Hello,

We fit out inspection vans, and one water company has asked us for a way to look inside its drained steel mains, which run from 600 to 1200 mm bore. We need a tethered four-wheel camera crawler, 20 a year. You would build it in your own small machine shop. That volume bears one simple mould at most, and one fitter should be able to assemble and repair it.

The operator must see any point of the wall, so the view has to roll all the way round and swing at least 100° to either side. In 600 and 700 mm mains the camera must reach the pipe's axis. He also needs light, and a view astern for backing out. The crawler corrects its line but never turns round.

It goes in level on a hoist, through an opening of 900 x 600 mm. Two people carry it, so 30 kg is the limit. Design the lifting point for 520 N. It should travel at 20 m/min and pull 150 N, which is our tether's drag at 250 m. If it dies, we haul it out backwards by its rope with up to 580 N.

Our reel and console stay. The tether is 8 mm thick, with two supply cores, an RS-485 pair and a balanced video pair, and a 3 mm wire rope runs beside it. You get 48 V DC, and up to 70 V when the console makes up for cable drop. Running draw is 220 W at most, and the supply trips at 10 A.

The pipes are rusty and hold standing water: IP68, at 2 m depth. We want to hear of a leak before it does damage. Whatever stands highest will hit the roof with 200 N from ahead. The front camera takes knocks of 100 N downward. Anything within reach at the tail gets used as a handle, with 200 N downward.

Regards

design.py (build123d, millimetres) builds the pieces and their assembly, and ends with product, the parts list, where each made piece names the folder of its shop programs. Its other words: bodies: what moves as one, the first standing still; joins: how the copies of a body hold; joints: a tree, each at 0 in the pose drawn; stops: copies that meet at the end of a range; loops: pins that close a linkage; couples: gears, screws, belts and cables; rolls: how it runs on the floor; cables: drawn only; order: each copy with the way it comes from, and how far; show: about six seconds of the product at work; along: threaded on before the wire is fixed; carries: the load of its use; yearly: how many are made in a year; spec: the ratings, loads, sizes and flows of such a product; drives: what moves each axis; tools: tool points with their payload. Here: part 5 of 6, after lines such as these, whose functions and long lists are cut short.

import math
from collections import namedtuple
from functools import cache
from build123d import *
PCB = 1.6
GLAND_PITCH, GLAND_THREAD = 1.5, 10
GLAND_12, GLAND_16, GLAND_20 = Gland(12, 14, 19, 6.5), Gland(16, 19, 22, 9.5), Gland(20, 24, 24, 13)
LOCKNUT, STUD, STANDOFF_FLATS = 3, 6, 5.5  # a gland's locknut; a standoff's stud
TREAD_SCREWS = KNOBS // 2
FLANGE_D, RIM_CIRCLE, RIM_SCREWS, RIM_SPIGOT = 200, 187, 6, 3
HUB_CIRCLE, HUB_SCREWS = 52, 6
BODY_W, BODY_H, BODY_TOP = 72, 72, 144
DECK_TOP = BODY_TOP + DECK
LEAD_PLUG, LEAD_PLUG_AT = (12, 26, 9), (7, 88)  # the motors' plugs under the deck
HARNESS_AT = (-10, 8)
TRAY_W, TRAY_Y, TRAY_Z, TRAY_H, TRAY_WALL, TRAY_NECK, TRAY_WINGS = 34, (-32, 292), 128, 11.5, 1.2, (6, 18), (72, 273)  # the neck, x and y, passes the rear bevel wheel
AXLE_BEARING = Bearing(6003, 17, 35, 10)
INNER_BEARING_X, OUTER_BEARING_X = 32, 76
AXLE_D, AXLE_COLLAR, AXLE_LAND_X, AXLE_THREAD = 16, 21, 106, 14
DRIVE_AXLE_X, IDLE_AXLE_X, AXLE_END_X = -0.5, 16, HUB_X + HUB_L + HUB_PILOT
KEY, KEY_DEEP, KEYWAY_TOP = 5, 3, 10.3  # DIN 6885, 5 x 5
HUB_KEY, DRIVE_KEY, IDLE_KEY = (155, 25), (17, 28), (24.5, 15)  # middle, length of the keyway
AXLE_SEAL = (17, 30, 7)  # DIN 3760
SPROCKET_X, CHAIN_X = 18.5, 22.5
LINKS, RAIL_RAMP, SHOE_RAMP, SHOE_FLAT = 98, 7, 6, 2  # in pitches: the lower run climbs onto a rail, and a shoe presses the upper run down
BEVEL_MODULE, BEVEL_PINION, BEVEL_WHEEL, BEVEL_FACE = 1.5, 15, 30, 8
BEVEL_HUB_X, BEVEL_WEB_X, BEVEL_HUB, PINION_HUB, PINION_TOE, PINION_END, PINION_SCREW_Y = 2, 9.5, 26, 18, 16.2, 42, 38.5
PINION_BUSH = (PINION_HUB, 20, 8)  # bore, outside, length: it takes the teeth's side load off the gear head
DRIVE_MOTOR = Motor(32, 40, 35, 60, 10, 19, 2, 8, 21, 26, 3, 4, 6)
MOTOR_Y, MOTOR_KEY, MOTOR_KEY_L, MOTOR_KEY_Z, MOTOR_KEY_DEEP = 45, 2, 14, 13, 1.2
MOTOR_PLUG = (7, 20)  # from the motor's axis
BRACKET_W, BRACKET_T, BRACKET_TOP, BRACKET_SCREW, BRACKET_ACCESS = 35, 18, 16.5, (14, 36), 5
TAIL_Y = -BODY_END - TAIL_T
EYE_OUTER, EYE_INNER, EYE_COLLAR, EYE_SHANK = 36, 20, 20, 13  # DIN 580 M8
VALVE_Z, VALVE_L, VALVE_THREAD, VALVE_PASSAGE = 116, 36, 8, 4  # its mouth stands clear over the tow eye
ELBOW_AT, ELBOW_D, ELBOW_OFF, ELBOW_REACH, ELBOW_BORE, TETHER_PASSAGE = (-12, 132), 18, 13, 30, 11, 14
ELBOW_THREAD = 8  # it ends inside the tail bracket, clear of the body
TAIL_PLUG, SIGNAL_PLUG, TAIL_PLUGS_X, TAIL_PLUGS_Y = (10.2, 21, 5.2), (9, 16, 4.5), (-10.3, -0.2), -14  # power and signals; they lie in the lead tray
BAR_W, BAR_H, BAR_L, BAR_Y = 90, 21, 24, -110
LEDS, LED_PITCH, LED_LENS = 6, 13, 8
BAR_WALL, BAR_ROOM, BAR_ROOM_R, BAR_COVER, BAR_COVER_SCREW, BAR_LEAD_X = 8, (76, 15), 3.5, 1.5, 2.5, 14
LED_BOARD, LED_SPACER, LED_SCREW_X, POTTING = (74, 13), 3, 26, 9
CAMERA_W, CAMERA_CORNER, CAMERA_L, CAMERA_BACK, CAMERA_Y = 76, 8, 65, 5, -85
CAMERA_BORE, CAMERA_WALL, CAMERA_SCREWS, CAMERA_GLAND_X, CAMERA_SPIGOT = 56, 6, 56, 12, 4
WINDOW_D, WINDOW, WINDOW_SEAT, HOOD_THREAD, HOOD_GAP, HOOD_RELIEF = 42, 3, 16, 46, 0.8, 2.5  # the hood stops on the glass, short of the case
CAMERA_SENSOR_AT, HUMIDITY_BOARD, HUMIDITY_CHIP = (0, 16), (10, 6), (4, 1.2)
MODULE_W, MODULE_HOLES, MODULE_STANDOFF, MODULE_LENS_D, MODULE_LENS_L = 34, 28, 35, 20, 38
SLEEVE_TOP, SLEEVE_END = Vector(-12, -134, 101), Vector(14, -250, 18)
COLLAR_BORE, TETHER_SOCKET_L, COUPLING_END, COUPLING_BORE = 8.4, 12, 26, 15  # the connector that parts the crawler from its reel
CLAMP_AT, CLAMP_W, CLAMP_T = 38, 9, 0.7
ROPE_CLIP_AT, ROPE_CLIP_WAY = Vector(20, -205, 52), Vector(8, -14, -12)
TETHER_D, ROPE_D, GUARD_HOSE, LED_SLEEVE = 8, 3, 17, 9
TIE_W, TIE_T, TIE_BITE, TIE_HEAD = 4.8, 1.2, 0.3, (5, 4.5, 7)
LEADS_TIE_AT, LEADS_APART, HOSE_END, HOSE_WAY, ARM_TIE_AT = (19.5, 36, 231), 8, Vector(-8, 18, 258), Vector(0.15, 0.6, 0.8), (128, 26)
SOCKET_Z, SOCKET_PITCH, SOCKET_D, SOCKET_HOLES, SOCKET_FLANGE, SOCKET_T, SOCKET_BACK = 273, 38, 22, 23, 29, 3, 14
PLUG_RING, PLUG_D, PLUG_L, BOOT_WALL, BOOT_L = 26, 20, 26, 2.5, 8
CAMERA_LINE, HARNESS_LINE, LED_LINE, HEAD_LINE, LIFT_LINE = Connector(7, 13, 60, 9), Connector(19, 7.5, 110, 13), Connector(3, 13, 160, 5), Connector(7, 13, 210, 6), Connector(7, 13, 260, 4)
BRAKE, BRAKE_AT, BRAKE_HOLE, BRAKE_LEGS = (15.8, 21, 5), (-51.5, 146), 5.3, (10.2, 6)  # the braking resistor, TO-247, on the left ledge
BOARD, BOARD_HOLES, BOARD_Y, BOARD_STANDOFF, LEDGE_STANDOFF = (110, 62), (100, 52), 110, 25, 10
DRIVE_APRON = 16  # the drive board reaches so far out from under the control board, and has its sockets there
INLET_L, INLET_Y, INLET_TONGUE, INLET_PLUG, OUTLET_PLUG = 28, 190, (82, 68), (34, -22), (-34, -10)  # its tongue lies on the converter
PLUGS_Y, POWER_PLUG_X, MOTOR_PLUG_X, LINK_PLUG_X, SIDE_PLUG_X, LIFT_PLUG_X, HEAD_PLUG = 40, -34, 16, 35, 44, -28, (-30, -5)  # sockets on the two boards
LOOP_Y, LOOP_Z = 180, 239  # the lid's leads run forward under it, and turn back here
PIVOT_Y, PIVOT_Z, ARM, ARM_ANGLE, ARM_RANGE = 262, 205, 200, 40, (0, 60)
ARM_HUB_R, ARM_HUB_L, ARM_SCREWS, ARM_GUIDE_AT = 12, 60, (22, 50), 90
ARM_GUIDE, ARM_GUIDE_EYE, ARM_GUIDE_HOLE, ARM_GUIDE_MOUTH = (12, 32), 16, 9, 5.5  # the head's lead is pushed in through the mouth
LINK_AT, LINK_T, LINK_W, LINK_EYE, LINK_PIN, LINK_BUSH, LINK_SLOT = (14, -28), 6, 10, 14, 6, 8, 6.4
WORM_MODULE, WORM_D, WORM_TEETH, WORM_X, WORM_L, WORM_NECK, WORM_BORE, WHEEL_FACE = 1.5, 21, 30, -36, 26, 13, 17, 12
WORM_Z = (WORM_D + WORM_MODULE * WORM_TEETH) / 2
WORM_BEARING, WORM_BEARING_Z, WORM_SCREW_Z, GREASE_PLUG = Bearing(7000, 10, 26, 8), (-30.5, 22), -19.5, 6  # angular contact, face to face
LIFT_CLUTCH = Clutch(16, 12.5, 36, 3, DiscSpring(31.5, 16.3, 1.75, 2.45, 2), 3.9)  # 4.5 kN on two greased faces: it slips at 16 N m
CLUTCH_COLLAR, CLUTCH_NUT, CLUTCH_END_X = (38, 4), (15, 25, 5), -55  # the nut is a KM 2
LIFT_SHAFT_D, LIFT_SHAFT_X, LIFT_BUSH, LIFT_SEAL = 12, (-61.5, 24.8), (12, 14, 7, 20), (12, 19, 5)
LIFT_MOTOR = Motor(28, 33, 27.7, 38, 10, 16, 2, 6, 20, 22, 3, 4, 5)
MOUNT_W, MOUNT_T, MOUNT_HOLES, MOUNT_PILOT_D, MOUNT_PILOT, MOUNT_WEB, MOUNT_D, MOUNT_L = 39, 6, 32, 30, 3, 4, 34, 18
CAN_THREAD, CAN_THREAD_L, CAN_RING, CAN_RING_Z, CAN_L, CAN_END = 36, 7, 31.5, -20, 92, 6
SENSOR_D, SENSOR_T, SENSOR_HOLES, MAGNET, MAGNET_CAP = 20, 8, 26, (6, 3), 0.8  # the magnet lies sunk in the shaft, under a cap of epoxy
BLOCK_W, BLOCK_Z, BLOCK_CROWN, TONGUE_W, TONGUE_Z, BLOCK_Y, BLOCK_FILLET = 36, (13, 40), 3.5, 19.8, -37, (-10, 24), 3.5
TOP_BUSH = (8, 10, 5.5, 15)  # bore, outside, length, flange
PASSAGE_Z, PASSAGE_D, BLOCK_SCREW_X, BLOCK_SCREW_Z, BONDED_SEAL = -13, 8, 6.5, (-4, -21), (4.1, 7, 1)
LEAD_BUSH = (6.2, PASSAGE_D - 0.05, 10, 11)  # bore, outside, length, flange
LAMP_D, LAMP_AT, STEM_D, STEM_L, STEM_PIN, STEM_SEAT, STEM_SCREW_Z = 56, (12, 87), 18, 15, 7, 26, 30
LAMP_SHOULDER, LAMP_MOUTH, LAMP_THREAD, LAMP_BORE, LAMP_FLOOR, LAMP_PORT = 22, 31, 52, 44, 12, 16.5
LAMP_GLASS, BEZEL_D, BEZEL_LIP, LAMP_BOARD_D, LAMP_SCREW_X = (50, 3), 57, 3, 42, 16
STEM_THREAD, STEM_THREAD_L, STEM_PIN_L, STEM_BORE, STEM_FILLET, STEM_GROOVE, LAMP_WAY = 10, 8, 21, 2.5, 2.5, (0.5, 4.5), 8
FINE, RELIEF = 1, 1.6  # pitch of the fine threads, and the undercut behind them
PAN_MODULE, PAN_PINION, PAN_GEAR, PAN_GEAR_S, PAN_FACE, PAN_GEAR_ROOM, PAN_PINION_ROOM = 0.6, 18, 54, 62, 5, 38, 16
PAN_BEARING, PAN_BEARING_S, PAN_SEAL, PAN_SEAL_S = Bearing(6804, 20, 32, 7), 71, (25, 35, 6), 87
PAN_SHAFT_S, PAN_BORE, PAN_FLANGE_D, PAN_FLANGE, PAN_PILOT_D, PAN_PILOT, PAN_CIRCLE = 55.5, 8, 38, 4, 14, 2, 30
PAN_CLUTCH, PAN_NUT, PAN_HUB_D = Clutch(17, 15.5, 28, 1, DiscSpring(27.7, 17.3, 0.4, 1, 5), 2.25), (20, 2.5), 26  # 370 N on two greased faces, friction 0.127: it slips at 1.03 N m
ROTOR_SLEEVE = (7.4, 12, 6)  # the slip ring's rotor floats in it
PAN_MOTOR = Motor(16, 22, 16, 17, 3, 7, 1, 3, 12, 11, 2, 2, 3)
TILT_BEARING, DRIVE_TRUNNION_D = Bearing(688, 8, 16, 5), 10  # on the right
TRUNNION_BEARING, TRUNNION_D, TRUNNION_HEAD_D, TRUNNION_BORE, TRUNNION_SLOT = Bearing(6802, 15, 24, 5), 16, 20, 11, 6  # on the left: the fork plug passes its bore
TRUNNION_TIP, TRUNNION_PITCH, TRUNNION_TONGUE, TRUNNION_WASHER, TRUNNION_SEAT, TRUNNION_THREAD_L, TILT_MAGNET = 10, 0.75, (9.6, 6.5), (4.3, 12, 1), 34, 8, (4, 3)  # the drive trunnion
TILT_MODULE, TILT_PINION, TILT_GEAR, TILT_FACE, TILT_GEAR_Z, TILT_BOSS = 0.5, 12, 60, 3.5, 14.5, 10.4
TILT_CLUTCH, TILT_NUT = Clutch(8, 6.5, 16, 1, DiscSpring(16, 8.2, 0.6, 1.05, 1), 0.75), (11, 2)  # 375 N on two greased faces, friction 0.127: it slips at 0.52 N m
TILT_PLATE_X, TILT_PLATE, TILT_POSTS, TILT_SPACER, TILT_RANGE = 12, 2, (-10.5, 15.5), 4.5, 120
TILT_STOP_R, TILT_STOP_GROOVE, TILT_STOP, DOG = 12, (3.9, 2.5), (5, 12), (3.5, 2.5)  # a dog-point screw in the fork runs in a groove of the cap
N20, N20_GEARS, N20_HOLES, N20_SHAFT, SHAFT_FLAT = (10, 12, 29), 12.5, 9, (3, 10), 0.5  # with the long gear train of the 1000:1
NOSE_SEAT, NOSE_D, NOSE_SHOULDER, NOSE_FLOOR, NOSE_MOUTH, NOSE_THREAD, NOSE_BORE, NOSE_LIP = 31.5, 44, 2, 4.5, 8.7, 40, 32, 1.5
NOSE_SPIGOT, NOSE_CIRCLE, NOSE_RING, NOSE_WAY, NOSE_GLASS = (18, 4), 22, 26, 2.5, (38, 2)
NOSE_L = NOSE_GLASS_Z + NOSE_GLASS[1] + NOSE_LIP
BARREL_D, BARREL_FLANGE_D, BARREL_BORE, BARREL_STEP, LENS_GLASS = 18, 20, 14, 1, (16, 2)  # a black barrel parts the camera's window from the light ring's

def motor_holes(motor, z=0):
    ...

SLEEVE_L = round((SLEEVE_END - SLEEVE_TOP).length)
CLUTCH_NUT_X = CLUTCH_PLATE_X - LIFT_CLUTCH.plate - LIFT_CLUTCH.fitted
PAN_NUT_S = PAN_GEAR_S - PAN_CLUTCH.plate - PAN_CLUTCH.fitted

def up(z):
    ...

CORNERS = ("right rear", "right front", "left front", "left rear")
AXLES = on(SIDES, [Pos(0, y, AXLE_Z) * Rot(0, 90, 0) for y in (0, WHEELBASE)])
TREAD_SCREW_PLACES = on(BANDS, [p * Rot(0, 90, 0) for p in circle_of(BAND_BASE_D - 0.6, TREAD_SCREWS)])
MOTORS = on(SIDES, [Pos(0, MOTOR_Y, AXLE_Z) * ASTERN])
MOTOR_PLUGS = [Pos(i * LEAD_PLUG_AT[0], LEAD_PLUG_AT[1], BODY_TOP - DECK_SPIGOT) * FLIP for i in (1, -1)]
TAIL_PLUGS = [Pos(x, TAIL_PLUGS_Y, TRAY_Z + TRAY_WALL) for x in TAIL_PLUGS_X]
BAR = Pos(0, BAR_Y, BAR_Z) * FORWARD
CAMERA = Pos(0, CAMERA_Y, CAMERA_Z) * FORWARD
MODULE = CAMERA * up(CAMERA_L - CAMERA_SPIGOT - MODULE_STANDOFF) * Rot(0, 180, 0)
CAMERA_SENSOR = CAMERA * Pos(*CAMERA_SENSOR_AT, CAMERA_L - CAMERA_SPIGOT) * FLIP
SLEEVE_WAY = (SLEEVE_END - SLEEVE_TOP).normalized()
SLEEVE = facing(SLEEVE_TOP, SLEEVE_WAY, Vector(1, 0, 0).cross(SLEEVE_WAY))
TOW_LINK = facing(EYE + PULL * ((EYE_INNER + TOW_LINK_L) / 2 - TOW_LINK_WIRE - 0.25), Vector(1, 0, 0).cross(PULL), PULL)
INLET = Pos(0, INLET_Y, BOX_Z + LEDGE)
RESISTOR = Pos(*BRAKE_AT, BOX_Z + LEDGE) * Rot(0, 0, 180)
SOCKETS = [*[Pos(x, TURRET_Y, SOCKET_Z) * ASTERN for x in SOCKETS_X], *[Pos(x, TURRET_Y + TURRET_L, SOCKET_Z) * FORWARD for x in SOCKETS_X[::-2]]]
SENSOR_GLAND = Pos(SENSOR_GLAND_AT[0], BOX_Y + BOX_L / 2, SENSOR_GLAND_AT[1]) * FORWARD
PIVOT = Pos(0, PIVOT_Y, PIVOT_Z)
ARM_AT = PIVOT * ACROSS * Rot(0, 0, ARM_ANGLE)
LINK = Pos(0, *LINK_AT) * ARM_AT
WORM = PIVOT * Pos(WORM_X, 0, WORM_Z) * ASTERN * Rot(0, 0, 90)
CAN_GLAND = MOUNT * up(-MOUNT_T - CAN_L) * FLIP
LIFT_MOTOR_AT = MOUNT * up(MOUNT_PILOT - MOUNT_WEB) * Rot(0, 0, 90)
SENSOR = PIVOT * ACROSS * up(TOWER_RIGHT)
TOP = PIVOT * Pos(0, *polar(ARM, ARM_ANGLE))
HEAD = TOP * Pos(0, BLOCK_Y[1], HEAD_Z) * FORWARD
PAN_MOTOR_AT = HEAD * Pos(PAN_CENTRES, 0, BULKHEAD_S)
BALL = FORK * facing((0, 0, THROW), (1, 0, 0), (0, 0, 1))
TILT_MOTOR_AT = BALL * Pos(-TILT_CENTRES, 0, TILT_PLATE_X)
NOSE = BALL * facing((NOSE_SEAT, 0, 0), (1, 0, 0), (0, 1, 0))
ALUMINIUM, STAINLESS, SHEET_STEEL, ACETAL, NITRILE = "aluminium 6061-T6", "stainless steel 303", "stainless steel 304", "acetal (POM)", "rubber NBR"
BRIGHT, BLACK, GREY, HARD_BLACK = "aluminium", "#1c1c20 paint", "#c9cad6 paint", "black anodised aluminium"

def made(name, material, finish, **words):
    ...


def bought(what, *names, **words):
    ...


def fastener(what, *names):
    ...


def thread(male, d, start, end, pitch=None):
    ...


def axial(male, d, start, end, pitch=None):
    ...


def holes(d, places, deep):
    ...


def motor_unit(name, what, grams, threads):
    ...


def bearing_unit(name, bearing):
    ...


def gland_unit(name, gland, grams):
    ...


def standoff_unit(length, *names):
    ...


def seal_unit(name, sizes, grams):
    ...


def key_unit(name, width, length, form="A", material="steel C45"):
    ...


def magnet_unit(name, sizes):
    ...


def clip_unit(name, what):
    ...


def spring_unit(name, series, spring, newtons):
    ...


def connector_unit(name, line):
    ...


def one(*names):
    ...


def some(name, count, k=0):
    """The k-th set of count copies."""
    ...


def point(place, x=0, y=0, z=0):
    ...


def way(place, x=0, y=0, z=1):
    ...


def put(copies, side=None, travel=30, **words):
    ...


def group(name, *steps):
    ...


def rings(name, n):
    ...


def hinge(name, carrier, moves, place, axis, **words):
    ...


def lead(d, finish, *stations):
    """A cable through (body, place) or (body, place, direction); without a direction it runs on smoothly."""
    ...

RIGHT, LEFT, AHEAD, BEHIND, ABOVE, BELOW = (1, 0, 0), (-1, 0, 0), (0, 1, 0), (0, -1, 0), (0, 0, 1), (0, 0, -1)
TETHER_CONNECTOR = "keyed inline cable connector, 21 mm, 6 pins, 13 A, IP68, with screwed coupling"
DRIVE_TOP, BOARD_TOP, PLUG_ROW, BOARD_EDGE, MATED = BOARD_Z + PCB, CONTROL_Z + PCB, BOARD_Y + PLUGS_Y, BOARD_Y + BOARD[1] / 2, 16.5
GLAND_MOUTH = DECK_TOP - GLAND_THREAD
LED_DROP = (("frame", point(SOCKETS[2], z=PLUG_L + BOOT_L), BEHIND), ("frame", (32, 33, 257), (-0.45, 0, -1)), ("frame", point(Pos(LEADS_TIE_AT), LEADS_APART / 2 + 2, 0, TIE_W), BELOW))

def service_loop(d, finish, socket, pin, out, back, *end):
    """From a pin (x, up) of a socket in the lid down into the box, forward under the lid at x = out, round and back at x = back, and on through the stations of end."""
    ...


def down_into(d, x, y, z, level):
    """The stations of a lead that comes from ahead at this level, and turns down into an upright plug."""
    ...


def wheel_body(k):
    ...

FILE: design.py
def axle_steps(k):
    n, side, kind = k + 1, k // 2 + 1, "Idle" if k % 2 else "Drive"
    out, inward, keyed = way(AXLES[k]), way(AXLES[k], z=-1), way(AXLES[k], 1, 0, 0)
    slid_on = lambda reach: {"path": [way(AXLES[k], z=-reach), [0, 0, BODY_H]]}
    return [
        group(f"axle {n}", put(f"{kind} axle-{side}"), put(rings("Axle", 2 * n - 1), inward, 45), put(rings("Axle", 2 * n), out, 110), put(f"{kind} key-{side}", keyed, 10)),
        group(f"carrier {n}", put(f"Bearing carrier-{n}"), put(f"Axle seal-{2 * n - 1}", inward, 80), put(f"Axle seal-{2 * n}", inward, 80), put(f"@axle {n}", inward, 160),
              put(f"Carrier circlip-{n}", inward, 35), put(f"Carrier O-ring-{n}", inward, 35), put(f"Hub key-{n}", keyed, 10)),
        put(f"@carrier {n}", out, 40), put(some("Carrier screw", 4, k), out, 20),
        *([] if k % 2 else [put(f"Bevel wheel-{side}", **slid_on(SPROCKET_X - DRIVE_AXLE_X + 1))]),
        put(f"Axle circlip-{n}", **slid_on(5))]


def motor_steps(k):
    n, nose = k + 1, way(MOTORS[k])
    return [
        group(f"motor {n}", put([f"Drive motor-{n}", f"Drive motor shaft-{n}"]), put(f"Motor key-{n}", way(MOTORS[k], 1, 0, 0), 6), put(f"Motor bracket-{n}", nose), put(f"Pinion bush-{n}", nose),
              put(some("Motor screw", 4, k), nose), put(f"Bevel pinion-{n}", nose), put(f"Pinion set screw-{n}", ABOVE, 15)),
        put(f"@motor {n}", path=[way(MOTORS[k], z=-9), [0, 0, BODY_H]]), put(some("Bracket screw", 2, k), ABOVE, 70)]


def wheel_steps(k):
    n, out, inward = k + 1, way(AXLES[k]), way(AXLES[k], z=-1)
    return [
        group(f"wheel {n}", put(f"Rim drum-{n}"), put(f"Tread band-{2 * n - 1}", inward, 50), put(f"Tread band-{2 * n}", out, 50),
              *[put(f"Tread screw-{i + 1}", way(p), 20) for i, p in enumerate(TREAD_SCREW_PLACES) if i // (2 * TREAD_SCREWS) == k],
              put(f"Hub cone-{n}", inward), put(some("Cone screw", RIM_SCREWS, k), inward), put(f"Wheel disc-{n}", out), put(some("Disc screw", RIM_SCREWS, k), out)),
        put(f"Wheel hub-{n}", out, 45), put(f"@wheel {n}", out, 150), put(some("Hub screw", HUB_SCREWS, k), out), put(f"Axle screw-{n}", out)]


product = {
    "name": "Tethered pipe inspection crawler",
    "yearly": 20,
    "pieces": {
        **{k: v for name in ("Body", "Deck", "Bearing carrier", "Motor bracket", "Wheel hub", "Hub cone", "Rim drum", "Wheel disc", "Camera foot", "LED housing", "Lift housing", "Gear lid", "Arm hub",
                             "Level link", "Head plate", "Bulkhead", "Tilt plate") for k, v in made(name, ALUMINIUM, BRIGHT).items()},
        **{k: v for name in ("Tail bracket", "Tow block", "Camera back", "Box", "Box lid") for k, v in made(name, ALUMINIUM, GREY).items()},
        **{k: v for name in ("Head housing", "Fork", "Fork cover") for k, v in made(name, ALUMINIUM, BLACK).items()},
        **{k: v for name in ("Camera ball", "Ball cap", "Lens barrel") for k, v in made(name, ALUMINIUM, HARD_BLACK).items()},
        **{k: v for name in ("Drive axle", "Idle axle") for k, v in made(name, "stainless steel 420", "stainless steel").items()},
        **made("Trunnion", STAINLESS, "stainless steel"),
        **made("Pan shaft", STAINLESS, "stainless steel", threads=[axial(True, PAN_CLUTCH.seat, PAN_NUT_S + 1, PAN_SHAFT_S, FINE)]),
        **{k: v for name in ("LED cover", "Lift bar", "Lift clutch plate", "Pan clutch plate", "Tilt clutch plate") for k, v in made(name, SHEET_STEEL, "stainless steel").items()},
        **{k: v for name in ("LED board", "Lamp board", "Drive board", "Control board", "Inlet board", "Head board", "Ball board", "Ring board") for k, v in made(name, "FR4", "green plastic").items()},
        **{k: v for name in ("Chain shoe", "Chain rail", "Cable guide") for k, v in made(name, ACETAL, "black plastic").items()},
        **{k: v for name in ("Pan gear", "Tilt gear") for k, v in made(name, "brass C360", "brass").items()},
        **made("Tread band", "rubber NR", "#3c3b42 rubber"),
        **made("Sprocket", "steel C45", "blackened steel"),
        **made("Worm", "alloy steel 42CrMo4", "steel"),
        **made("Lens gasket", "foam", "black rubber"),
        **made("Lead tray", "PA12", "white plastic"),
        **made("Lens hood", ACETAL, "#33282a plastic", threads=[axial(False, HOOD_THREAD, 0, WINDOW_SEAT - 1.5, FINE)]),
        **made("Camera case", ALUMINIUM, GREY, threads=[axial(True, HOOD_THREAD, -HOOD_RELIEF, -WINDOW_SEAT - HOOD_GAP, FINE)]),
        **made("Top block", ALUMINIUM, "#e4dcd2 paint"),
        **made("Lift shaft", STAINLESS, "stainless steel", threads=[axial(True, CLUTCH_NUT[0], CLUTCH_NUT_X, CLUTCH_END_X, FINE)]),
        **made("Drive trunnion", STAINLESS, "stainless steel", threads=[axial(True, TILT_CLUTCH.seat, TILT_GEAR_Z - 1.5, TRUNNION_TIP, TRUNNION_PITCH)]),
        **made("Motor sleeve", ALUMINIUM, BRIGHT, threads=[axial(True, CAN_THREAD, -MOUNT_T - RELIEF, -MOUNT_T - CAN_THREAD_L, FINE)]),
        **made("Motor can", ALUMINIUM, BRIGHT, threads=[axial(False, CAN_THREAD, 0, -CAN_THREAD_L, FINE)]),
        **made("Lens nose", ALUMINIUM, BLACK, threads=[axial(True, NOSE_THREAD, NOSE_SHOULDER + RELIEF, NOSE_MOUTH, FINE)]),
        **made("Nose bezel", ALUMINIUM, BLACK, threads=[axial(False, NOSE_THREAD, NOSE_SHOULDER, NOSE_MOUTH - 1.5, FINE)]),
        **made("Lamp shell", ALUMINIUM, "chrome", threads=[axial(True, LAMP_THREAD, LAMP_SHOULDER + 2.5, LAMP_MOUTH, FINE), thread(False, STEM_THREAD, (0, STEM_SEAT, 0), (0, STEM_SEAT - STEM_THREAD_L - 1.5, 0), FINE)]),
        **made("Lamp bezel", ALUMINIUM, "chrome", threads=[axial(False, LAMP_THREAD, LAMP_SHOULDER, LAMP_MOUTH - 1.5, FINE)]),
        **made("Lamp stem", "stainless steel 420", "stainless steel", threads=[axial(True, STEM_THREAD, 2, STEM_THREAD_L, FINE)]),

        **motor_unit("Drive motor", "planetary gear motor 32 mm, brushed 24 V 90 W, 104:1, 70 rpm, 8 N m, with encoder", 600, holes(3, motor_holes(DRIVE_MOTOR), DRIVE_MOTOR.deep)),
        **motor_unit("Lift motor", "planetary gear motor 28 mm, brushed 24 V 7 W, 45 rpm, 1 N m, with encoder", 185, holes(3, motor_holes(LIFT_MOTOR), LIFT_MOTOR.deep)),
        **motor_unit("Pan motor", "planetary gear motor 16 mm, brushed 12 V 1.5 W, 13 rpm, 0.25 N m, with encoder", 38, holes(2, motor_holes(PAN_MOTOR), PAN_MOTOR.deep)),
        **motor_unit("Tilt motor", "micro gear motor N20, 12 V 1 W, 1000:1, 10 rpm, 0.07 N m", 12, holes(1.6, [Pos(0, j * N20_HOLES / 2) for j in (-1, 1)], 2.6)),
        **bought(f"bevel gear module {BEVEL_MODULE}, {BEVEL_WHEEL} teeth, bore {AXLE_D}, keyway {KEY}, case-hardened", "Bevel wheel", material="case-hardening steel 16MnCr5", finish="blackened steel"),
        **bought(f"bevel pinion module {BEVEL_MODULE}, {BEVEL_PINION} teeth, bore 8, keyway {MOTOR_KEY}, case-hardened, hub {PINION_HUB} ground", "Bevel pinion", material="case-hardening steel 16MnCr5", finish="blackened steel",
                 threads=[thread(False, 4, (0, -PINION_HUB / 2, PINION_SCREW_Y), (0, -DRIVE_MOTOR.shaft_d / 2, PINION_SCREW_Y))]),
        **bought(f"throated worm wheel module {WORM_MODULE}, {WORM_TEETH} teeth, for centres of {WORM_Z:g}, bore {LIFT_CLUTCH.seat}", "Worm wheel", material="phosphor bronze", finish="bronze"),
        **bought(f"spur pinion module {TILT_MODULE}, {TILT_PINION} teeth, D bore 3", "Tilt pinion", material="brass", finish="brass"),
        **bought(f"spur pinion module {PAN_MODULE}, {PAN_PINION} teeth, D bore 3", "Pan pinion", material="steel C45", finish="steel"),
        **bought(f"roller chain 05B-1, simplex, {LINKS} pitches, riveted endless", "Chain", material="steel", finish="steel", grams=140),  # its links are drawn as one solid
        **bearing_unit("Axle", AXLE_BEARING), **bearing_unit("Pan", PAN_BEARING), **bearing_unit("Tilt", TILT_BEARING), **bearing_unit("Trunnion", TRUNNION_BEARING),
        **bought("precision shim ring 19 x 26 x 0.5, steel, from a set in steps of 0.02", "Worm shim", material="steel", finish="steel"),
        **bought("angular contact ball bearing {}, {} x {} x {}".format(*WORM_BEARING), "Worm bearing inner ring", "Worm bearing outer ring", material="bearing steel 100Cr6", finish="steel"),
        **spring_unit("Lift clutch spring", "DIN 2093 A", LIFT_CLUTCH.spring, 3870), **spring_unit("Pan clutch spring", "K", PAN_CLUTCH.spring, 80), **spring_unit("Tilt clutch spring", "DIN 2093 B", TILT_CLUTCH.spring, 410),
        **bought("self-locking slotted nut KM 2, M15 x 1", "Lift clutch nut", material="steel", finish="steel", threads=[axial(False, CLUTCH_NUT[0], 0, CLUTCH_NUT[2], FINE)]),
        **bought("thin nut M17 x 1, brass", "Pan clutch nut", material="brass", finish="nickel", threads=[axial(False, PAN_CLUTCH.seat, 0, PAN_NUT[1], FINE)]),
        **bought("thin nut M8 x 0.75, brass", "Tilt clutch nut", material="brass", finish="nickel", threads=[axial(False, TILT_CLUTCH.seat, 0, TILT_NUT[1], TRUNNION_PITCH)]),
        **bought("flanged plain bush {} x {} x {}, flange {}, plastic".format(*LIFT_BUSH), "Lift bush", material=ACETAL, finish="dark grey plastic"),
        **bought("flanged plain bush {} x {} x {}, flange {}, plastic".format(*TOP_BUSH), "Top bush", material=ACETAL, finish="dark grey plastic"),
        **bought(f"wrapped composite bush {LINK_PIN} x {LINK_BUSH} x {LINK_T}", "Link bush", material="phosphor bronze", finish="bronze"),
        **bought("wrapped composite bush {} x {} x {}".format(*PINION_BUSH), "Pinion bush", material="phosphor bronze", finish="bronze"),
        **seal_unit("Axle seal", AXLE_SEAL, 7.4), **seal_unit("Lift seal", LIFT_SEAL, 2), **seal_unit("Pan seal", PAN_SEAL, 3.5),
        **key_unit("Drive key", KEY, DRIVE_KEY[1]), **key_unit("Idle key", KEY, IDLE_KEY[1] - KEY, "B"), **key_unit("Motor key", MOTOR_KEY, MOTOR_KEY_L),
        **key_unit("Hub key", KEY, HUB_KEY[1], material="stainless steel 316"),  # on the wet side; the hubs go on with anti-seize paste
        **clip_unit("Axle circlip", "shaft circlip DIN 471 16 x 1"), **clip_unit("Carrier circlip", "bore circlip DIN 472 35 x 1.5"), **clip_unit("Head circlip", "bore circlip DIN 472 32 x 1.2"),

        **bought("isolated DC/DC converter, quarter brick, 36 to 75 V in, 24 V 17 A 400 W out, with base plate", "Converter", material="aluminium", finish="black plastic", grams=75),
        **bought("thick-film power resistor TO-247, 10 ohm, 100 W, insulated back", "Brake resistor", material="PA6", finish="black plastic", grams=4),
        **bought("board camera, 1080p, 12 V 1.5 W, with 4 mm lens", "Rear camera", material="ABS", finish="#17171d plastic", grams=45),
        **bought("board camera, 1080p, 12 V 1.5 W, with 4 mm lens", "Rear camera lens", material="glass", finish="#1d2450 plastic", grams=2),
        **bought("bullet camera 16 mm with a flat, 1080p, 12 V 1 W", "Front camera", material="aluminium", finish="black plastic", grams=14),
        **bought("capsule slip ring 12.5 mm, 12 ways, 2 A", "Slip ring", "Slip ring rotor", material="ABS", finish="black plastic", grams=5),
        **bought("magnetic angle sensor, 12 bit, 5 V, potted, IP68", "Angle sensor", material="PA6", finish="black plastic", grams=10),
        **magnet_unit("Magnet", MAGNET), **magnet_unit("Tilt magnet", TILT_MAGNET), **bought("epoxy potting resin", "Magnet cap", material="resin", finish="black plastic"),
        **bought("desiccant sachet, molecular sieve, 0.5 g", "Desiccant", material="fabric", finish="white plastic", grams=0.6),
        **bought("humidity sensor with analogue output, 3.3 V, on a board of {} x {}".format(*HUMIDITY_BOARD), "Humidity sensor", material="FR4", finish="green plastic", grams=0.4),
        **bought("silicone foam tube {} x {} x {}, slit".format(*ROTOR_SLEEVE), "Rotor sleeve", material="foam", finish="dark grey rubber"),
        **connector_unit("Camera", CAMERA_LINE), **connector_unit("Harness", HARNESS_LINE), **connector_unit("LED", LED_LINE), **connector_unit("Head", HEAD_LINE), **connector_unit("Lift", LIFT_LINE),
        **bought("keyed inline plug and socket, 6 pins, 10 A, for one screw", "Motor plug", material="PA6", finish="black plastic", grams=4),
        **bought("keyed inline plug and socket, 10 pins, 1 A", "Fork plug", material="PA6", finish="white plastic", grams=1),
        **bought(TETHER_CONNECTOR, "Tether collar", material="PA6", finish="#1f6fe0 plastic"), **bought(TETHER_CONNECTOR, "Tether socket", "Tether plug", material="PA6", finish="#1b1b22 plastic"),
        # Glands and sockets come with their own seals, which are not drawn
        **gland_unit("Harness gland", GLAND_20, 36), **gland_unit("Camera gland", GLAND_16, 22), **gland_unit("Lead gland", GLAND_12, 11),
        **bought("brass locknut M12 x 1.5 for cable glands", "Gland nut", material="brass", finish="nickel", threads=[axial(False, GLAND_12.thread, 0, LOCKNUT, GLAND_PITCH)]),
        **bought(f"brass swivel elbow gland M16 x 1.5, thread {ELBOW_THREAD} long, cable 5 to 9 mm, IP68", "Tether gland", material="brass", finish="nickel", threads=[axial(True, GLAND_16.thread, 0, -ELBOW_THREAD, GLAND_PITCH)]),
        **bought("keyed inline plug and socket XT30, 2 pins, 15 A", "Tail plug", material="PA6", finish="yellow plastic", grams=2),
        **bought("keyed inline plug and socket, 4 pins, 1 A", "Signal plug", material="PA6", finish="white plastic", grams=1),
        **bought("rubber grommet for an 8 mm hole, 8 x 5, 1.5 mm panel", "Grommet", material=NITRILE, finish="black rubber", flexible=True),
        **bought(f"nylon cable bush for a {PASSAGE_D} mm hole, bore {LEAD_BUSH[0]}", "Lead bush", material="PA6", finish="black plastic"),
        **bought("gas fill valve M8 x 1 with cap", "Fill valve", material="brass", finish="nickel", threads=[axial(True, VALVE_THREAD, 0, -8, FINE)]),
        **bought("polyurethane potting resin, thixotropic, 10 ml", "Potting", material="resin", finish="black plastic"),
        **bought("LED lens 8 mm, 30 degrees", "LED lens", material="acrylic", finish="#f4f4fa plastic"),
        **bought(f"toughened window {WINDOW_D} x {WINDOW}", "Rear window", material="glass", finish="clear"),

        **bought("toughened window {} x {}".format(*LAMP_GLASS), "Lamp glass", material="glass", finish="clear"),
        **bought("toughened window {} x {}".format(*LENS_GLASS), "Front window", material="glass", finish="clear"),
        **bought("toughened ring window {} x {} x {}".format(BARREL_D, *NOSE_GLASS), "Ring window", material="glass", finish="clear"),
        **bought("stainless eye bolt M8 with long quick link 6 mm, 140 kg", "Tow eye", material=SHEET_STEEL, finish="stainless steel", threads=[axial(True, 8, 0, -EYE_SHANK)]),
        **bought("stainless eye bolt M8 with long quick link 6 mm, 140 kg", "Tow link", material=SHEET_STEEL, finish="stainless steel"),
        **bought("stainless eye bolt DIN 580 M8, 140 kg", "Lifting eye", material=SHEET_STEEL, finish="stainless steel", threads=[axial(True, 8, 0, -EYE_SHANK)]),
        **bought("locking band clamp 9 x 0.7 with welded ring, stainless", "Sleeve clamp", material=SHEET_STEEL, finish="stainless steel"),
        **bought("cable tie 4.8 x 200, nylon, black", "Leads tie", "Arm tie", material="PA6", finish="black plastic", flexible=True),
        **bought("cable tie 4.8 x 200, nylon, natural", "Hose tie", material="PA6", finish="#b9b4d0 plastic", flexible=True),
        **bought("duplex wire rope clip 3 mm, stainless", "Rope clip", material=SHEET_STEEL, finish="stainless steel"),
        **bought(f"bend protection sleeve for 8 mm cable, {SLEEVE_L - COUPLING_END} long", "Tether sleeve", material="rubber CR", finish="#1b1b22 rubber"),

        **bought("O-ring cord 2 mm, nbr, spliced", "Deck cord", "Plinth cord", material=NITRILE, finish="black rubber"),
        **bought("O-ring cord 3 mm, nbr, spliced", "Box cord", material=NITRILE, finish="black rubber"),
        **bought("O-ring cord 1.5 mm, nbr, spliced", "Fork cord", material=NITRILE, finish="black rubber"),
        **bought("bonded seal M4, {} x {} x {}, stainless and nitrile".format(*BONDED_SEAL), "Block seal", material=SHEET_STEEL, finish="stainless steel"),
        **bought("ORING 42x1.5", "Carrier O-ring"), **bought("ORING 17x1.5", "Tether O-ring"), **bought("ORING 13.5x1.5", "Trunnion O-ring"), **bought("ORING 34x2", "Window O-ring"),
        **bought("ORING 55x2", "Camera O-ring"), **bought("ORING 30x1.5", "Sleeve O-ring"), **bought("ORING 31.5x1.5", "Can O-ring"), **bought("ORING 52x1.5", "Gear lid O-ring"), **bought("ORING 45x1.5", "Lamp O-ring"),
        **bought("ORING 9x1.5", "Block O-ring", "Valve O-ring"), **bought("ORING 63x2", "Head O-ring"), **bought("ORING 15x1.5", "Fork O-ring"), **bought("ORING 7.5x1.5", "Drive trunnion O-ring"), **bought("ORING 48x1.5", "Ball O-ring"),
        **bought("ORING 26x1.5", "Nose O-ring"), **bought("ORING 33x1.5", "Front O-ring"),
        **standoff_unit(MODULE_STANDOFF, "Camera standoff"), **standoff_unit(BOARD_STANDOFF, "Board standoff", "Head standoff"), **standoff_unit(LEDGE_STANDOFF, "Ledge standoff"),
        **bought("round spacer M2 x 3, plain, outside 4", "LED spacer", material="brass", finish="brass"),
        **bought("round spacer M2 x 4.5, plain, outside 4", "Tilt spacer", material="brass", finish="brass"),
        **fastener("ISO10511 M4", "Lid nut"), **bought("ISO7040 M6", "Top nut", material=SHEET_STEEL, finish="blackened steel"), **fastener("ISO7089 M6", "Top washer"), **fastener("large washer ISO 7093 M4, stainless", "Trunnion washer"),
        **bought("sealing lock nut M5 with polyamide ring, stainless", "Jack nut", material=SHEET_STEEL, finish="stainless steel", threads=[axial(False, 5, 0, 4.7)]), **fastener("ISO4017 M5x40", "Jack screw"),
        **bought("shoulder screw 8 x 30, M6, ISO 7379, stainless", "Top bolt", material=SHEET_STEEL, finish="blackened steel", threads=[axial(True, 6, -2.6, -11)]),
        **bought("dog-point set screw ISO 4028 M5 x 12, stainless", "Tilt stop", material=SHEET_STEEL, finish="stainless steel", threads=[axial(True, TILT_STOP[0], 0, DOG[1] - TILT_STOP[1])]),
        **bought("hardened dowel pin ISO 8734, 4 x 22, stainless", "Cross pin", material="stainless steel 420", finish="stainless steel"), **fastener("ISO2338 6x20", "Upper link pin"),
        **fastener("dowel pin ISO 8733, 6 x 40, with M4 pull thread, stainless", "Lower link pin"),
        **bought("hardened dowel pin ISO 8735, 8 x 45, with M5 pull thread, stainless", "Stop pin", material="stainless steel 420", finish="stainless steel"),
        **fastener("ISO4026 M4x4", "Worm set screw"), **fastener("ISO4026 M4x5", "Pinion set screw"), **fastener("ISO4026 M4x20", "Stem set screw"),
        **fastener("ISO10642 M1.6x4", "Tilt motor screw"), **fastener("ISO10642 M3x8", "Lift motor screw"), **fastener("ISO10642 M3x14", "Rail screw"), **fastener("ISO10642 M4x12", "Bar screw"),
        **fastener("ISO4762 M2x5", "Pan motor screw", "Slip ring screw"), **fastener("ISO4762 M2x8", "LED board screw"), **fastener("ISO4762 M2x12", "Nose screw"), **fastener("ISO4762 M2x16", "Tilt plate screw"),
        **fastener("ISO4762 M2.5x8", "Ball cap screw"), **fastener("ISO4762 M3x8", "Sensor screw"), **fastener("ISO4762 M3x10", "Gear lid screw"), **fastener("ISO4762 M3x12", "Sleeve screw"),
        **fastener("ISO4762 M3x16", "Fork screw"), **fastener("ISO4762 M3x20", "Converter screw"), **fastener("ISO4762 M3x22", "Motor screw"),
        **fastener("ISO4762 M4x12", "Deck screw"), **fastener("ISO4762 M4x16", "Block screw"), **fastener("ISO4762 M4x50", "Bracket screw"),
        **fastener("ISO4762 M5x14", "Carrier screw"), **fastener("ISO4762 M5x16", "Floor screw"), **fastener("ISO4762 M5x30", "Lift housing screw"),
        **fastener("ISO7380 M2.5x6", "Lamp board screw"), **fastener("ISO7380 M2.5x8", "Fork cover screw"),
        **fastener("ISO7380 M3x6", "Rear camera screw", "Board screw", "Inlet screw", "Head board screw", "LED cover screw"), **bought("ISO7380 M3x6", "Purge screw", material=SHEET_STEEL, finish="blackened steel"),
        **fastener("ISO7380 M3x8", "Socket screw", "Tray screw"), **bought("ISO7380 M3x8", "LED bar screw", material=SHEET_STEEL, finish="blackened steel"), **fastener("ISO7380 M3x12", "Head screw"),
        **fastener("ISO7380 M3x14", "Motor plug screw"), **fastener("ISO7380 M3x10", "Resistor screw"), **fastener("ISO7380 M4x8", "Trunnion screw"),
        **fastener("ISO7380 M4x12", "Tread screw", "Disc screw", "Camera back screw"), **fastener("ISO7380 M4x16", "Cone screw", "Foot screw"), **bought("ISO7380 M4x25", "Lid screw", material=SHEET_STEEL, finish="blackened steel"),
        **fastener("ISO7380 M5x6", "Test port screw"), **fastener("ISO7380 M5x14", "Hub screw"), **fastener("ISO7380 M6x6", "Grease plug"), **fastener("ISO7380 M6x20", "Tail screw"), **fastener("ISO7380 M8x16", "Axle screw"),
    },
    "bodies": {
        "frame": one("Body"),
        **{f"{corner} wheel": wheel_body(k) for k, corner in enumerate(CORNERS)},
        **{f"{side} rotor": [f"{name}-{n}" for name in ("Drive motor shaft", "Motor key", "Bevel pinion", "Pinion set screw")] for n, side in ((1, "right"), (2, "left"))},
        "worm": [*one("Worm", "Lift motor shaft", "Worm set screw"), *some("Worm bearing inner ring", 2)],
        "arm": [*one("Arm hub", "Lift shaft", "Worm wheel", "Lift clutch plate", "Lift clutch nut", "Cross pin", "Magnet", "Magnet cap", "Cable guide", "Arm tie", "Top bolt", "Top washer", "Top nut"), *some("Lift bar", 2),
                *some("Lift clutch spring", 2), *some("Bar screw", 6)],
        "link": [*one("Level link"), *some("Link bush", 2)],
        "head": [*one("Top block", "Upper link pin", "Lamp stem", "Stem set screw", "Lamp shell", "Test port screw", "Lamp board", "Lamp O-ring", "Lamp glass", "Lamp bezel", "Head plate", "Lead bush", "Block O-ring", "Head housing",
                      "Head O-ring", "Bulkhead", "Head board", "Pan motor", "Slip ring", "Head circlip", "Pan seal", "Purge screw"), "Lead gland-2", *some("Block seal", 4), *some("Block screw", 4), *some("Head screw", 4),
                 *[c for name in ("Top bush", "Lamp board screw", "Head standoff", "Head board screw", "Pan motor screw", "Slip ring screw", "Pan bearing outer ring") for c in some(name, 2)]],
        "pan rotor": one("Pan motor shaft", "Pan pinion"),
        "fork": [*one("Pan shaft", "Pan gear", "Pan clutch plate", "Pan clutch nut", "Slip ring rotor", "Rotor sleeve", "Fork", "Fork O-ring", "Fork plug", "Fork cord", "Fork cover", "Trunnion", "Drive trunnion", "Trunnion washer",
                      "Trunnion screw", "Tilt magnet", "Tilt stop", "Tilt gear", "Tilt clutch plate", "Tilt clutch spring", "Tilt clutch nut"), *some("Fork screw", 4), *some("Fork cover screw", 4),
                 *some("Trunnion O-ring", 2), *some("Pan clutch spring", PAN_CLUTCH.spring.nested), *some("Pan bearing inner ring", 2), *one("Drive trunnion O-ring", "Tilt bearing inner ring", "Trunnion bearing inner ring")],
        "ball": [*one("Camera ball", "Ball cap", "Ball O-ring", "Tilt plate", "Tilt motor", "Ball board", "Lens nose", "Nose O-ring", "Ring board", "Front O-ring", "Front window", "Nose bezel", "Front camera"),
                 *one("Ring window", "Lens barrel", "Lens gasket", "Desiccant", "Tilt bearing outer ring", "Trunnion bearing outer ring"), "Purge screw-2",
                 *some("Ball cap screw", 4), *some("Tilt spacer", 4), *[c for name in ("Tilt plate screw", "Tilt motor screw", "Nose screw") for c in some(name, 2)]],
        "tilt rotor": one("Tilt motor shaft", "Tilt pinion"),
    },
    # Screws without a lock nut, the standoffs, the nuts of the head's clutches and the tow eye go in with thread locker. Thread sealant takes its place on the screws of carriers and sockets,
    # the purge screws, the grease plug, the fill valve, the tether gland and the lifting eye. The lift's gear room and both clutches in the head are greased (synthetic worm gear grease, NLGI 1).
    # The top bolt's shoulder leaves the block 0.4 mm of side play. The lift clutch's springs are drawn as the nut sets them, 0.3 under their free height.
    # The angle sensor goes on with sealant, over a pocket full of grease. Converter and braking resistor lie on thermal paste.
    # Bought bushes and lip seals are sold oversize, and are drawn as fitted
    "joins": [
        *[[ring, f"{'Idle' if k % 2 else 'Drive'} axle-{k // 2 + 1}", "press"] for k in range(4) for ring in some("Axle bearing inner ring", 2, k)],
        *[[seal, f"Bearing carrier-{k + 1}", "press"] for k in range(4) for seal in some("Axle seal", 2, k)],
        *[[f"Pinion bush-{n}", f"Motor bracket-{n}", "press"] for n in (1, 2)],
        *[[lens, "LED housing-1", "glue"] for lens in some("LED lens", LEDS)],
        *[[screw, f"Chain shoe-{k + 1}", "press"] for k in (0, 1) for screw in some("Jack screw", 2, k)],  # a light push fit, in which the screws can turn
        ["Worm bearing inner ring-1", "Worm-1", "press"],
        *[[ring, "Pan shaft-1", "press"] for ring in some("Pan bearing inner ring", 2)],
        *[[bush, "Level link-1", "press"] for bush in some("Link bush", 2)],
        *[[bush, "Top block-1", "press"] for bush in some("Top bush", 2)],
        ["Potting-1", "LED housing-1", "glue"],
        ["Tether plug-1", "Tether sleeve-1", "press"], ["Sleeve clamp-1", "Tether sleeve-1", "clamp"], ["Tow link-1", "Tow eye-1", "linked"], ["Sleeve clamp-1", "Tow link-1", "linked"],
        ["Rear camera lens-1", "Rear camera-1", "glue"],  # sold fitted in its barrel
        ["Cross pin-1", "Arm hub-1", "press"], ["Stop pin-1", "Lift housing-1", "press"], ["Magnet-1", "Lift shaft-1", "glue"], ["Lift seal-1", "Lift housing-1", "press"],
        ["Lift bush-1", "Gear lid-1", "press"], ["Lift bush-2", "Lift housing-1", "press"], ["Lower link pin-1", "Lift housing-1", "press"], ["Upper link pin-1", "Top block-1", "press"],
        ["Lead bush-1", "Head plate-1", "glue"], ["Pan pinion-1", "Pan motor shaft-1", "glue"], ["Pan seal-1", "Head housing-1", "press"],
        ["Rotor sleeve-1", "Pan shaft-1", "press"], ["Slip ring rotor-1", "Rotor sleeve-1", "press"], ["Fork plug-1", "Fork-1", "glue"],
        ["Tilt bearing outer ring-1", "Ball cap-1", "glue"], ["Trunnion bearing outer ring-1", "Camera ball-1", "glue"], ["Tilt magnet-1", "Drive trunnion-1", "glue"], ["Tilt pinion-1", "Tilt motor shaft-1", "glue"],
        ["Front camera-1", "Lens nose-1", "glue"], *[[copy, "Lens barrel-1", "glue"] for copy in one("Ring window", "Front window", "Lens gasket")],
        ["Magnet cap-1", "Lift shaft-1", "glue"], ["Desiccant-1", "Camera ball-1", "glue"], ["Desiccant-2", "Camera back-1", "glue"],
        ["Desiccant-3", "Lift motor-1", "glue"], ["Humidity sensor-1", "Camera back-1", "glue"], ["Humidity sensor-2", "Lift motor-1", "glue"],
        ["Converter-1", "Inlet board-1", "solder"], ["Tail plug-1", "Lead tray-1", "rests"], ["Signal plug-1", "Lead tray-1", "rests"],
    ],
    "joints": [
        *[hinge(corner, "frame", f"{corner} wheel", axle * up(INNER_BEARING_X), LEFT) for corner, axle in zip(CORNERS, AXLES)],
        *[hinge(f"{side} motor", "frame", f"{side} rotor", place, AHEAD) for side, place in zip(("right", "left"), MOTORS)],
        hinge("lift", "frame", "arm", PIVOT, RIGHT, range=[angle - ARM_ANGLE for angle in ARM_RANGE]),
        hinge("lift motor", "frame", "worm", WORM, AHEAD),
        hinge("link foot", "frame", "link", LINK, RIGHT),
        hinge("level", "arm", "head", TOP, RIGHT),
        hinge("pan", "head", "fork", HEAD * up(PAN_SEAL_S), AHEAD),
        hinge("pan motor", "head", "pan rotor", PAN_MOTOR_AT, AHEAD),
        hinge("tilt", "fork", "ball", BALL, RIGHT, range=[-TILT_RANGE, TILT_RANGE]),
        hinge("tilt motor", "ball", "tilt rotor", TILT_MOTOR_AT, RIGHT),
    ],
    "stops": [
        *[{"joint": "lift", "at": angle - ARM_ANGLE, "between": one("Arm hub", "Stop pin")} for angle in ARM_RANGE],
        *[{"joint": "tilt", "at": angle, "between": one("Ball cap", "Tilt stop")} for angle in (-TILT_RANGE, TILT_RANGE)],
    ],
    "loops": [{"between": ["link", "head"], "at": point(LINK, ARM), "axis": list(RIGHT)}],
    "couples": [
        *[{"follows": f"{side} motor", "drive": CORNERS[2 * k], "ratio": BEVEL_WHEEL / BEVEL_PINION, "between": [f"Bevel pinion-{k + 1}", f"Bevel wheel-{k + 1}"]} for k, side in enumerate(("right", "left"))],
        *[{"follows": CORNERS[2 * k + 1], "drive": CORNERS[2 * k], "between": [f"Sprocket-{2 * k + 2}", f"Sprocket-{2 * k + 1}"], "belt": f"Chain-{k + 1}"} for k in (0, 1)],
        {"follows": "lift motor", "drive": "lift", "ratio": WORM_TEETH, "between": one("Worm", "Worm wheel")},
        {"follows": "pan motor", "drive": "pan", "ratio": -PAN_GEAR / PAN_PINION, "between": one("Pan pinion", "Pan gear")},
        {"follows": "tilt motor", "drive": "tilt", "ratio": TILT_GEAR / TILT_PINION, "between": one("Tilt pinion", "Tilt gear")},
    ],
    "rolls": {"along": list(AHEAD), "wheels": [[corner, *some("Tread band", 2, k)] for k, corner in enumerate(CORNERS)]},
    "drives": [
        *[{"joint": CORNERS[2 * k], "by": [f"Drive motor-{k + 1}", f"Drive motor shaft-{k + 1}"], "rated": 15, "peak": 22, "speed": 210} for k in (0, 1)],
        {"joint": "lift", "by": one("Lift motor", "Lift motor shaft"), "rated": 9, "peak": 16, "speed": 9},  # 30:1 at 31 % or more; the worm locks itself. The peaks of lift, pan and tilt are where their clutches slip
        {"joint": "pan", "by": one("Pan motor", "Pan motor shaft"), "rated": 0.65, "peak": 1, "speed": 26},
        {"joint": "tilt", "by": one("Tilt motor", "Tilt motor shaft"), "rated": 0.3, "peak": 0.5, "speed": 12},
    ],
    "tools": [{"on": "Lens nose-1", "at": point(NOSE, z=NOSE_L), "payload_kg": 0.2}],  # the lift carries 2 kg: head and lamp, which are drawn, weigh 1.9
    # Rails. 48 V, 10 A: from the console, which holds the stop button that cuts it, and gives up to 70 V to make up the tether's drop; by the tether's connector, the tail plug,
    #   the harness and the middle socket to the inlet board (10 A fuse, surge and reverse clamp, 440 uF), into which the converter is soldered.
    #   24 V, 17 A: from the converter over the inlet board and a plugged lead to the drive board, where a 15 A fuse feeds the bridges (13 A at most) and a 4 A fuse the control board (1.5 A at most).
    #     What the motors feed back (42 W at most) goes to the braking resistor, 67 W, which a chopper on the drive board switches on at 25.9 V; the controller reads the rail.
    #   12 V, 2 A for the head, 12 V, 1 A for the rear camera and 5 V, 1 A for the logic: a short-circuit-proof step-down module each on the control board, all three from 24 V.
    #   3.3 V: a regulator each on control board, head board and ball board.
    # Drive motors, 24 V, 3.8 A, held to 6.5 A by the bridge: one DRV8873 each on the drive board, by the middle socket, the harness, a motor plug and a motor lead each.
    #   Their encoders, 3.3 V, and the tether's RS-485 and balanced video pairs: the same way, to the control board, which carries the video's line driver.
    #   The middle socket's 19 contacts: two for each pole of the 48 V, four for the motors, four for the encoders and two for their common supply, four for the two pairs, one for the screens.
    # Lift motor, 24 V, 0.3 A, limited to 0.53 A, with encoder: DRV8871 and inputs on the control board, left front socket and lead. Angle sensor, 5 V: control board, by the sensor lead.
    # Rear camera, 12 V, 0.13 A: resettable fuse on the control board, left socket and lead. LED bar, 24 V, 0.06 A: resettable fuse and switch on the control board, right socket and lead.
    #   The lift socket's seven contacts: two for the motor, two for the 3.3 V of encoder and humidity sensor, two for the encoder's signals, one for the humidity sensor's.
    #   The rear camera socket's seven: two for the 12 V, two for the video, one for the screen, two for the humidity sensor's 3.3 V and signal.
    # Head, 12 V, 1.5 A, with RS-485 and video: resettable fuse on the control board, right front socket, head lead. Pan motor, with encoder, and tilt motor, 12 V, 0.4 A stalled: TB6612 on the head board.
    #   Lamp, 12 V, 0.45 A: switch on the head board, lamp lead. Through the slip ring and the fork plug to the ball board: tilt motor; front camera, 12 V, 0.09 A;
    #   light ring, 12 V, 0.15 A, with its switch on the head board; and I2C for the ball's three sensors.
    # Lift and tilt are read by magnetic angle sensors on their own shafts, and pan by the ball's gravity sensor against the control board's inclinometer:
    #   all three are known at power-up, and after a clutch has slipped. No joint has a brake: the bridges short the motors, and the worm locks.
    # When the inclinometer shows the nose lifting, the control board cuts both drives' forward pull, and leaves reverse.
    # Body and box share 0.5 bar of nitrogen, which a sensor on the control board reports. Head, fork and ball are one room, which is purged dry, as the rear camera is; a desiccant lies behind each camera's window.
    #   Humidity sensors on head board and ball board, on the rear camera's back and on the lift motor, where a third desiccant lies, report a leak.
    "cables": [
        lead(TETHER_D, "#a59ca4 rubber", ("frame", (22, -440, 4), AHEAD), ("frame", (22, -330, 4), AHEAD), ("frame", tuple(SLEEVE_END), tuple(-SLEEVE_WAY)), ("frame", point(SLEEVE, z=-4), tuple(-SLEEVE_WAY)),
             ("frame", (-44, -119, 123)), ("frame", (-66, -97, 128), AHEAD), ("frame", (ELBOW_AT[0] - ELBOW_REACH, TAIL_Y - ELBOW_OFF, ELBOW_AT[1]), RIGHT), ("frame", (ELBOW_AT[0] - 1, TAIL_Y - ELBOW_OFF, ELBOW_AT[1]), RIGHT)),  # tether
        lead(ROPE_D, "#b4b0b8 paint", ("frame", (30, -440, 1.5), AHEAD), ("frame", (36, -310, 1.5), AHEAD), ("frame", tuple(ROPE_CLIP_AT), tuple(-ROPE_CLIP_WAY)), ("frame", point(SLEEVE, -12.5, 1, CLAMP_AT + 26)),
             ("frame", point(SLEEVE, -11.5, -6, CLAMP_AT + 11)), ("frame", point(SLEEVE, -3, -13, CLAMP_AT)), ("frame", point(TOW_LINK, 21, 9, -8.5)), ("frame", point(TOW_LINK, 22, 0, 0)), ("frame", point(TOW_LINK, 28, -8, 6.5)),
             ("frame", point(TOW_LINK, 39, -16, 2)), ("frame", point(SLEEVE, 2, 15, CLAMP_AT + 16)), ("frame", point(SLEEVE, -8, 11, CLAMP_AT + 30)), ("frame", tuple(ROPE_CLIP_AT), tuple(ROPE_CLIP_WAY))),  # tow rope: its eye goes through the tow link
        *[lead(d, colour, ("frame", (ELBOW_AT[0] + side, TAIL_Y - ELBOW_OFF / 2, ELBOW_AT[1]), AHEAD), ("frame", (ELBOW_AT[0] + side, TRAY_Y[0] - 5, ELBOW_AT[1]), AHEAD), ("frame", point(place, 0, -long / 2, high / 2), AHEAD))
          for d, colour, side, place, (_, long, high) in zip((3, 2), ("red plastic", "grey plastic"), (-1, 3), TAIL_PLUGS, (TAIL_PLUG, SIGNAL_PLUG))],  # the tether's cores, potted gas-tight in the elbow
        *[lead(d, colour, ("frame", point(place, 0, long / 2, high / 2), AHEAD), ("frame", (neck, 19, z), AHEAD), ("frame", ((neck + out) / 2, BRACKET_SCREW[1], z + 1.4)), ("frame", (out, turn, z), AHEAD),
               ("frame", (out + r, turn + abs(r), z), (r, 0, 0)), ("frame", (out + 2 * r, turn, z), BEHIND), ("frame", (back, 33, z), BEHIND), ("frame", (x, HARNESS_AT[1] + 6, z), BEHIND), ("frame", (x, HARNESS_AT[1] - 3.5, z + 9.5), ABOVE))
          for place, (_, long, high), (d, colour, neck, out, turn, r, back, x, z) in zip(TAIL_PLUGS, (TAIL_PLUG, SIGNAL_PLUG), (
              (3, "red plastic", -14, -14, 58, 9, -8, -10, 130.8), (2, "grey plastic", 3, 14, 54, -6, -1, -6, 133.4)))],  # the harness's tails, with slack to draw their plugs out
        *[lead(4, "black rubber", ("frame", point(place, 0, LEAD_PLUG[1] / 2, LEAD_PLUG[2] / 2), BEHIND), ("frame", (HARNESS_AT[0] + 2.5 * i, 46, 137.5), BEHIND), ("frame", (HARNESS_AT[0] + 2.2 * i, HARNESS_AT[1] + 14, 134.5), BEHIND),
               ("frame", (HARNESS_AT[0] + 2.2 * i, HARNESS_AT[1] + 1, GLAND_MOUTH + 7.5), ABOVE)) for place, i in zip(MOTOR_PLUGS, (1, -1))],  # from the motor plugs into the harness
        *[lead(4, "black rubber", ("frame", (i * MOTOR_PLUG[0], start, 131.5), AHEAD), ("frame", (12 * i, turn, z), AHEAD), ("frame", (-i / 2, turn + 12.5, z), (-i, 0, 0)), ("frame", (-13 * i, turn, z), BEHIND), ("frame", (-13.4 * i, 140, z), BEHIND),
               ("frame", point(place, 0, -LEAD_PLUG[1] / 2, LEAD_PLUG[2] / 2), BEHIND)) for place, i, start, turn, z in zip(MOTOR_PLUGS[::-1], (1, -1), (154, 173), (203, 215), (131.3, 136.5))],  # motor leads, with a loop in the tray to lift the deck by
        lead(HARNESS_LINE.cable, "black rubber", ("frame", (*HARNESS_AT, DECK_TOP - GLAND_THREAD), ABOVE), ("frame", (*HARNESS_AT, 226), ABOVE), ("frame", tuple(HOSE_END), tuple(HOSE_WAY)), ("frame", point(SOCKETS[1], z=PLUG_L + BOOT_L), AHEAD)),  # harness, potted gas-tight in its plug
        lead(GUARD_HOSE, "#17171c rubber", ("frame", (*HARNESS_AT, DECK_TOP + GLAND_20.high + 1), ABOVE), ("frame", (*HARNESS_AT, 226), ABOVE), ("frame", tuple(HOSE_END), tuple(HOSE_WAY))),  # its guard hose
        lead(CAMERA_LINE.cable, "black rubber", ("frame", point(SOCKETS[0], z=PLUG_L + BOOT_L), BEHIND), ("frame", (-22, 14, 290)), ("frame", (12, 20, 282)), ("frame", point(Pos(LEADS_TIE_AT), -LEADS_APART / 2), BELOW),
             ("frame", point(CAMERA, CAMERA_GLAND_X, 0, CAMERA_L + CAMERA_BACK + GLAND_16.high), BEHIND), ("frame", point(MODULE, -CAMERA_GLAND_X, 0, -5), BEHIND)),  # rear camera
        lead(1.2, "white plastic", ("frame", point(CAMERA_SENSOR, HUMIDITY_BOARD[0] / 2 - 1, 0, PCB), BEHIND), ("frame", point(MODULE, 2 - CAMERA_GLAND_X, 4, -6), BEHIND)),  # its humidity sensor, to the lead's end
        lead(LED_LINE.cable, "black rubber", *LED_DROP, ("frame", point(Pos(LEADS_TIE_AT), LEADS_APART / 2 + 2, 0, -TIE_W / 2), BELOW), ("frame", (38, 54, 200)),
             ("frame", (62, 50, 183)), ("frame", (57, 26, 185)), ("frame", (42, 12, 187)), ("frame", (44, -18, 178)), ("frame", (44, -45, 166)), ("frame", (42, -64, 143)), ("frame", (28, -67, 137)),
             ("frame", point(BAR, BAR_LEAD_X, 0, BAR_L + 3), BEHIND), ("frame", point(BAR, BAR_LEAD_X, 0, BAR_WALL + LED_SPACER + PCB), BEHIND)),  # LED bar
        lead(LED_SLEEVE, "#17171c rubber", *LED_DROP),  # its shrink sleeve
        # Every lead of the lid has a service loop: the lid stands on its rear edge, clear of the box's mouth, while they are plugged in from above.
        *[service_loop(3, "black rubber", SOCKETS[1 + i], (3 * i, 0), i * (SIDE_PLUG_X + 6), i * (SIDE_PLUG_X + 2), *down_into(3, i * SIDE_PLUG_X, BOARD_Y, BOARD_TOP, LOOP_Z - 4)) for i in (-1, 1)],  # rear camera and LED bar
        service_loop(3, "black rubber", SOCKETS[1], (0, -4), -6, 0, *down_into(3, 0, BOARD_Y, BOARD_TOP, LOOP_Z - 4)),  # bus, video and wheel encoders
        *[service_loop(3, "black rubber", SOCKETS[1], (3.5 * i, 3), i * (MOTOR_PLUG_X - 4), i * MOTOR_PLUG_X, *down_into(3, i * MOTOR_PLUG_X, PLUG_ROW, DRIVE_TOP + MATED, LOOP_Z - 18)) for i in (-1, 1)],  # drive motors
        service_loop(3, "red plastic", SOCKETS[1], (7, -1), INLET_PLUG[0] - 6, INLET_PLUG[0], *down_into(3, *point(INLET, *INLET_PLUG, PCB + MATED), LOOP_Z - 18)),  # 48 V, to the inlet board
        service_loop(3, "black rubber", SOCKETS[4], (3, 0), LIFT_PLUG_X - 4, LIFT_PLUG_X, ("frame", (LIFT_PLUG_X, BOARD_EDGE, BOARD_TOP + 3), BEHIND)),  # lift motor
        lead(3, "black rubber", ("frame", point(SOCKETS[3], z=-SOCKET_BACK), BEHIND), ("frame", (28, 108, SOCKET_Z), LEFT), ("frame", (-10, 118, 268), LEFT), ("frame", (-20, 118, 258), BELOW), ("frame", (-20, 118, LOOP_Z + 10), BELOW),
             ("frame", (-20, 128, LOOP_Z), AHEAD), ("frame", (-20, LOOP_Y, LOOP_Z), AHEAD), ("frame", (-21.5, LOOP_Y + 9, LOOP_Z - 9), (-1, 0, -6)), ("frame", (-23, LOOP_Y, LOOP_Z - 18), BEHIND),
             *down_into(3, HEAD_PLUG[0], BOARD_Y + HEAD_PLUG[1], BOARD_TOP, LOOP_Z)),  # head
        lead(4, "blue plastic", ("frame", point(INLET, *OUTLET_PLUG, PCB + MATED), ABOVE), ("frame", (OUTLET_PLUG[0], INLET_Y + OUTLET_PLUG[1], DRIVE_TOP + MATED), ABOVE),
             ("frame", (POWER_PLUG_X, PLUG_ROW + 15, DRIVE_TOP + MATED + 15), BEHIND), ("frame", (POWER_PLUG_X, PLUG_ROW, DRIVE_TOP + MATED), BELOW)),  # 24 V, from the inlet board to the drive board
        *[lead(1.6, "white plastic", ("frame", point(RESISTOR, i * BRAKE_LEGS[0] / 2, BRAKE_HOLE - BRAKE[1] - BRAKE_LEGS[1], BRAKE[2] / 2), AHEAD), ("frame", (BRAKE_AT[0] - i * BRAKE_LEGS[0] / 2, 174, 189.5), ABOVE),
               ("frame", (-36, 168 + i, 205 + i), RIGHT), ("frame", (-12, 168 + i, 210 + i), RIGHT), *down_into(2, 4 * i, PLUG_ROW, DRIVE_TOP + MATED, DRIVE_TOP + MATED + 7)) for i in (-1, 1)],  # braking resistor
        lead(3, "grey plastic", ("frame", (LINK_PLUG_X + 6, BOARD_EDGE + DRIVE_APRON, DRIVE_TOP + 3), AHEAD), ("frame", (LINK_PLUG_X + 6, BOARD_EDGE + DRIVE_APRON + 13, (DRIVE_TOP + BOARD_TOP) / 2 + 3), ABOVE),
             ("frame", (LINK_PLUG_X + 6, BOARD_EDGE + DRIVE_APRON, BOARD_TOP + 3), BEHIND), ("frame", (LINK_PLUG_X + 3, BOARD_EDGE, BOARD_TOP + 3), BEHIND)),  # from board to board
        lead(LIFT_LINE.cable, "black rubber", ("frame", point(LIFT_MOTOR_AT, z=-LIFT_MOTOR.gear_l - LIFT_MOTOR.can_l - LIFT_MOTOR.encoder_l), AHEAD), ("frame", point(CAN_GLAND, z=GLAND_12.high), AHEAD),
             ("frame", point(CAN_GLAND, -12.5, 0, GLAND_12.high + 12.5), LEFT), ("frame", point(CAN_GLAND, -25, 0, GLAND_12.high), BEHIND), ("frame", (-61, 300, 246), BEHIND), ("frame", (-60, 230, 260)),
             ("frame", point(SOCKETS[4], z=PLUG_L + BOOT_L), BEHIND)),  # lift motor; it ends outside the box, so no gas passes along its cores
        lead(4, "black rubber", ("frame", point(SENSOR, z=SENSOR_T), RIGHT), ("frame", (50, 259, 217)), ("frame", point(SENSOR_GLAND, z=GLAND_12.high), BEHIND), ("frame", point(SENSOR_GLAND, z=-30), BEHIND),
             ("frame", (LINK_PLUG_X / 2, BOARD_EDGE, BOARD_TOP + 3), BEHIND)),  # angle sensor, whose potting blocks the gas
        lead(HEAD_LINE.cable, "black rubber", ("frame", point(SOCKETS[3], z=PLUG_L + BOOT_L), AHEAD), ("frame", (27, 190, 284)), ("frame", (1, 203, 293)), ("frame", (-24, 220, 283)), ("frame", (-22, 248, 268)), ("frame", (-4, 284, 256)),
             ("arm", point(ARM_AT, ARM_GUIDE_AT, ARM_GUIDE_EYE), way(ARM_AT, 1, 0, 0)), ("arm", point(ARM_AT, *ARM_TIE_AT), way(ARM_AT, 1, 0, 0)),
             ("head", point(TOP, 0, BLOCK_Y[0] - GLAND_12.high, PASSAGE_Z), AHEAD), ("head", point(TOP, 0, BLOCK_Y[0] + GLAND_THREAD, PASSAGE_Z), AHEAD)),  # head; its jacket ends in the gland
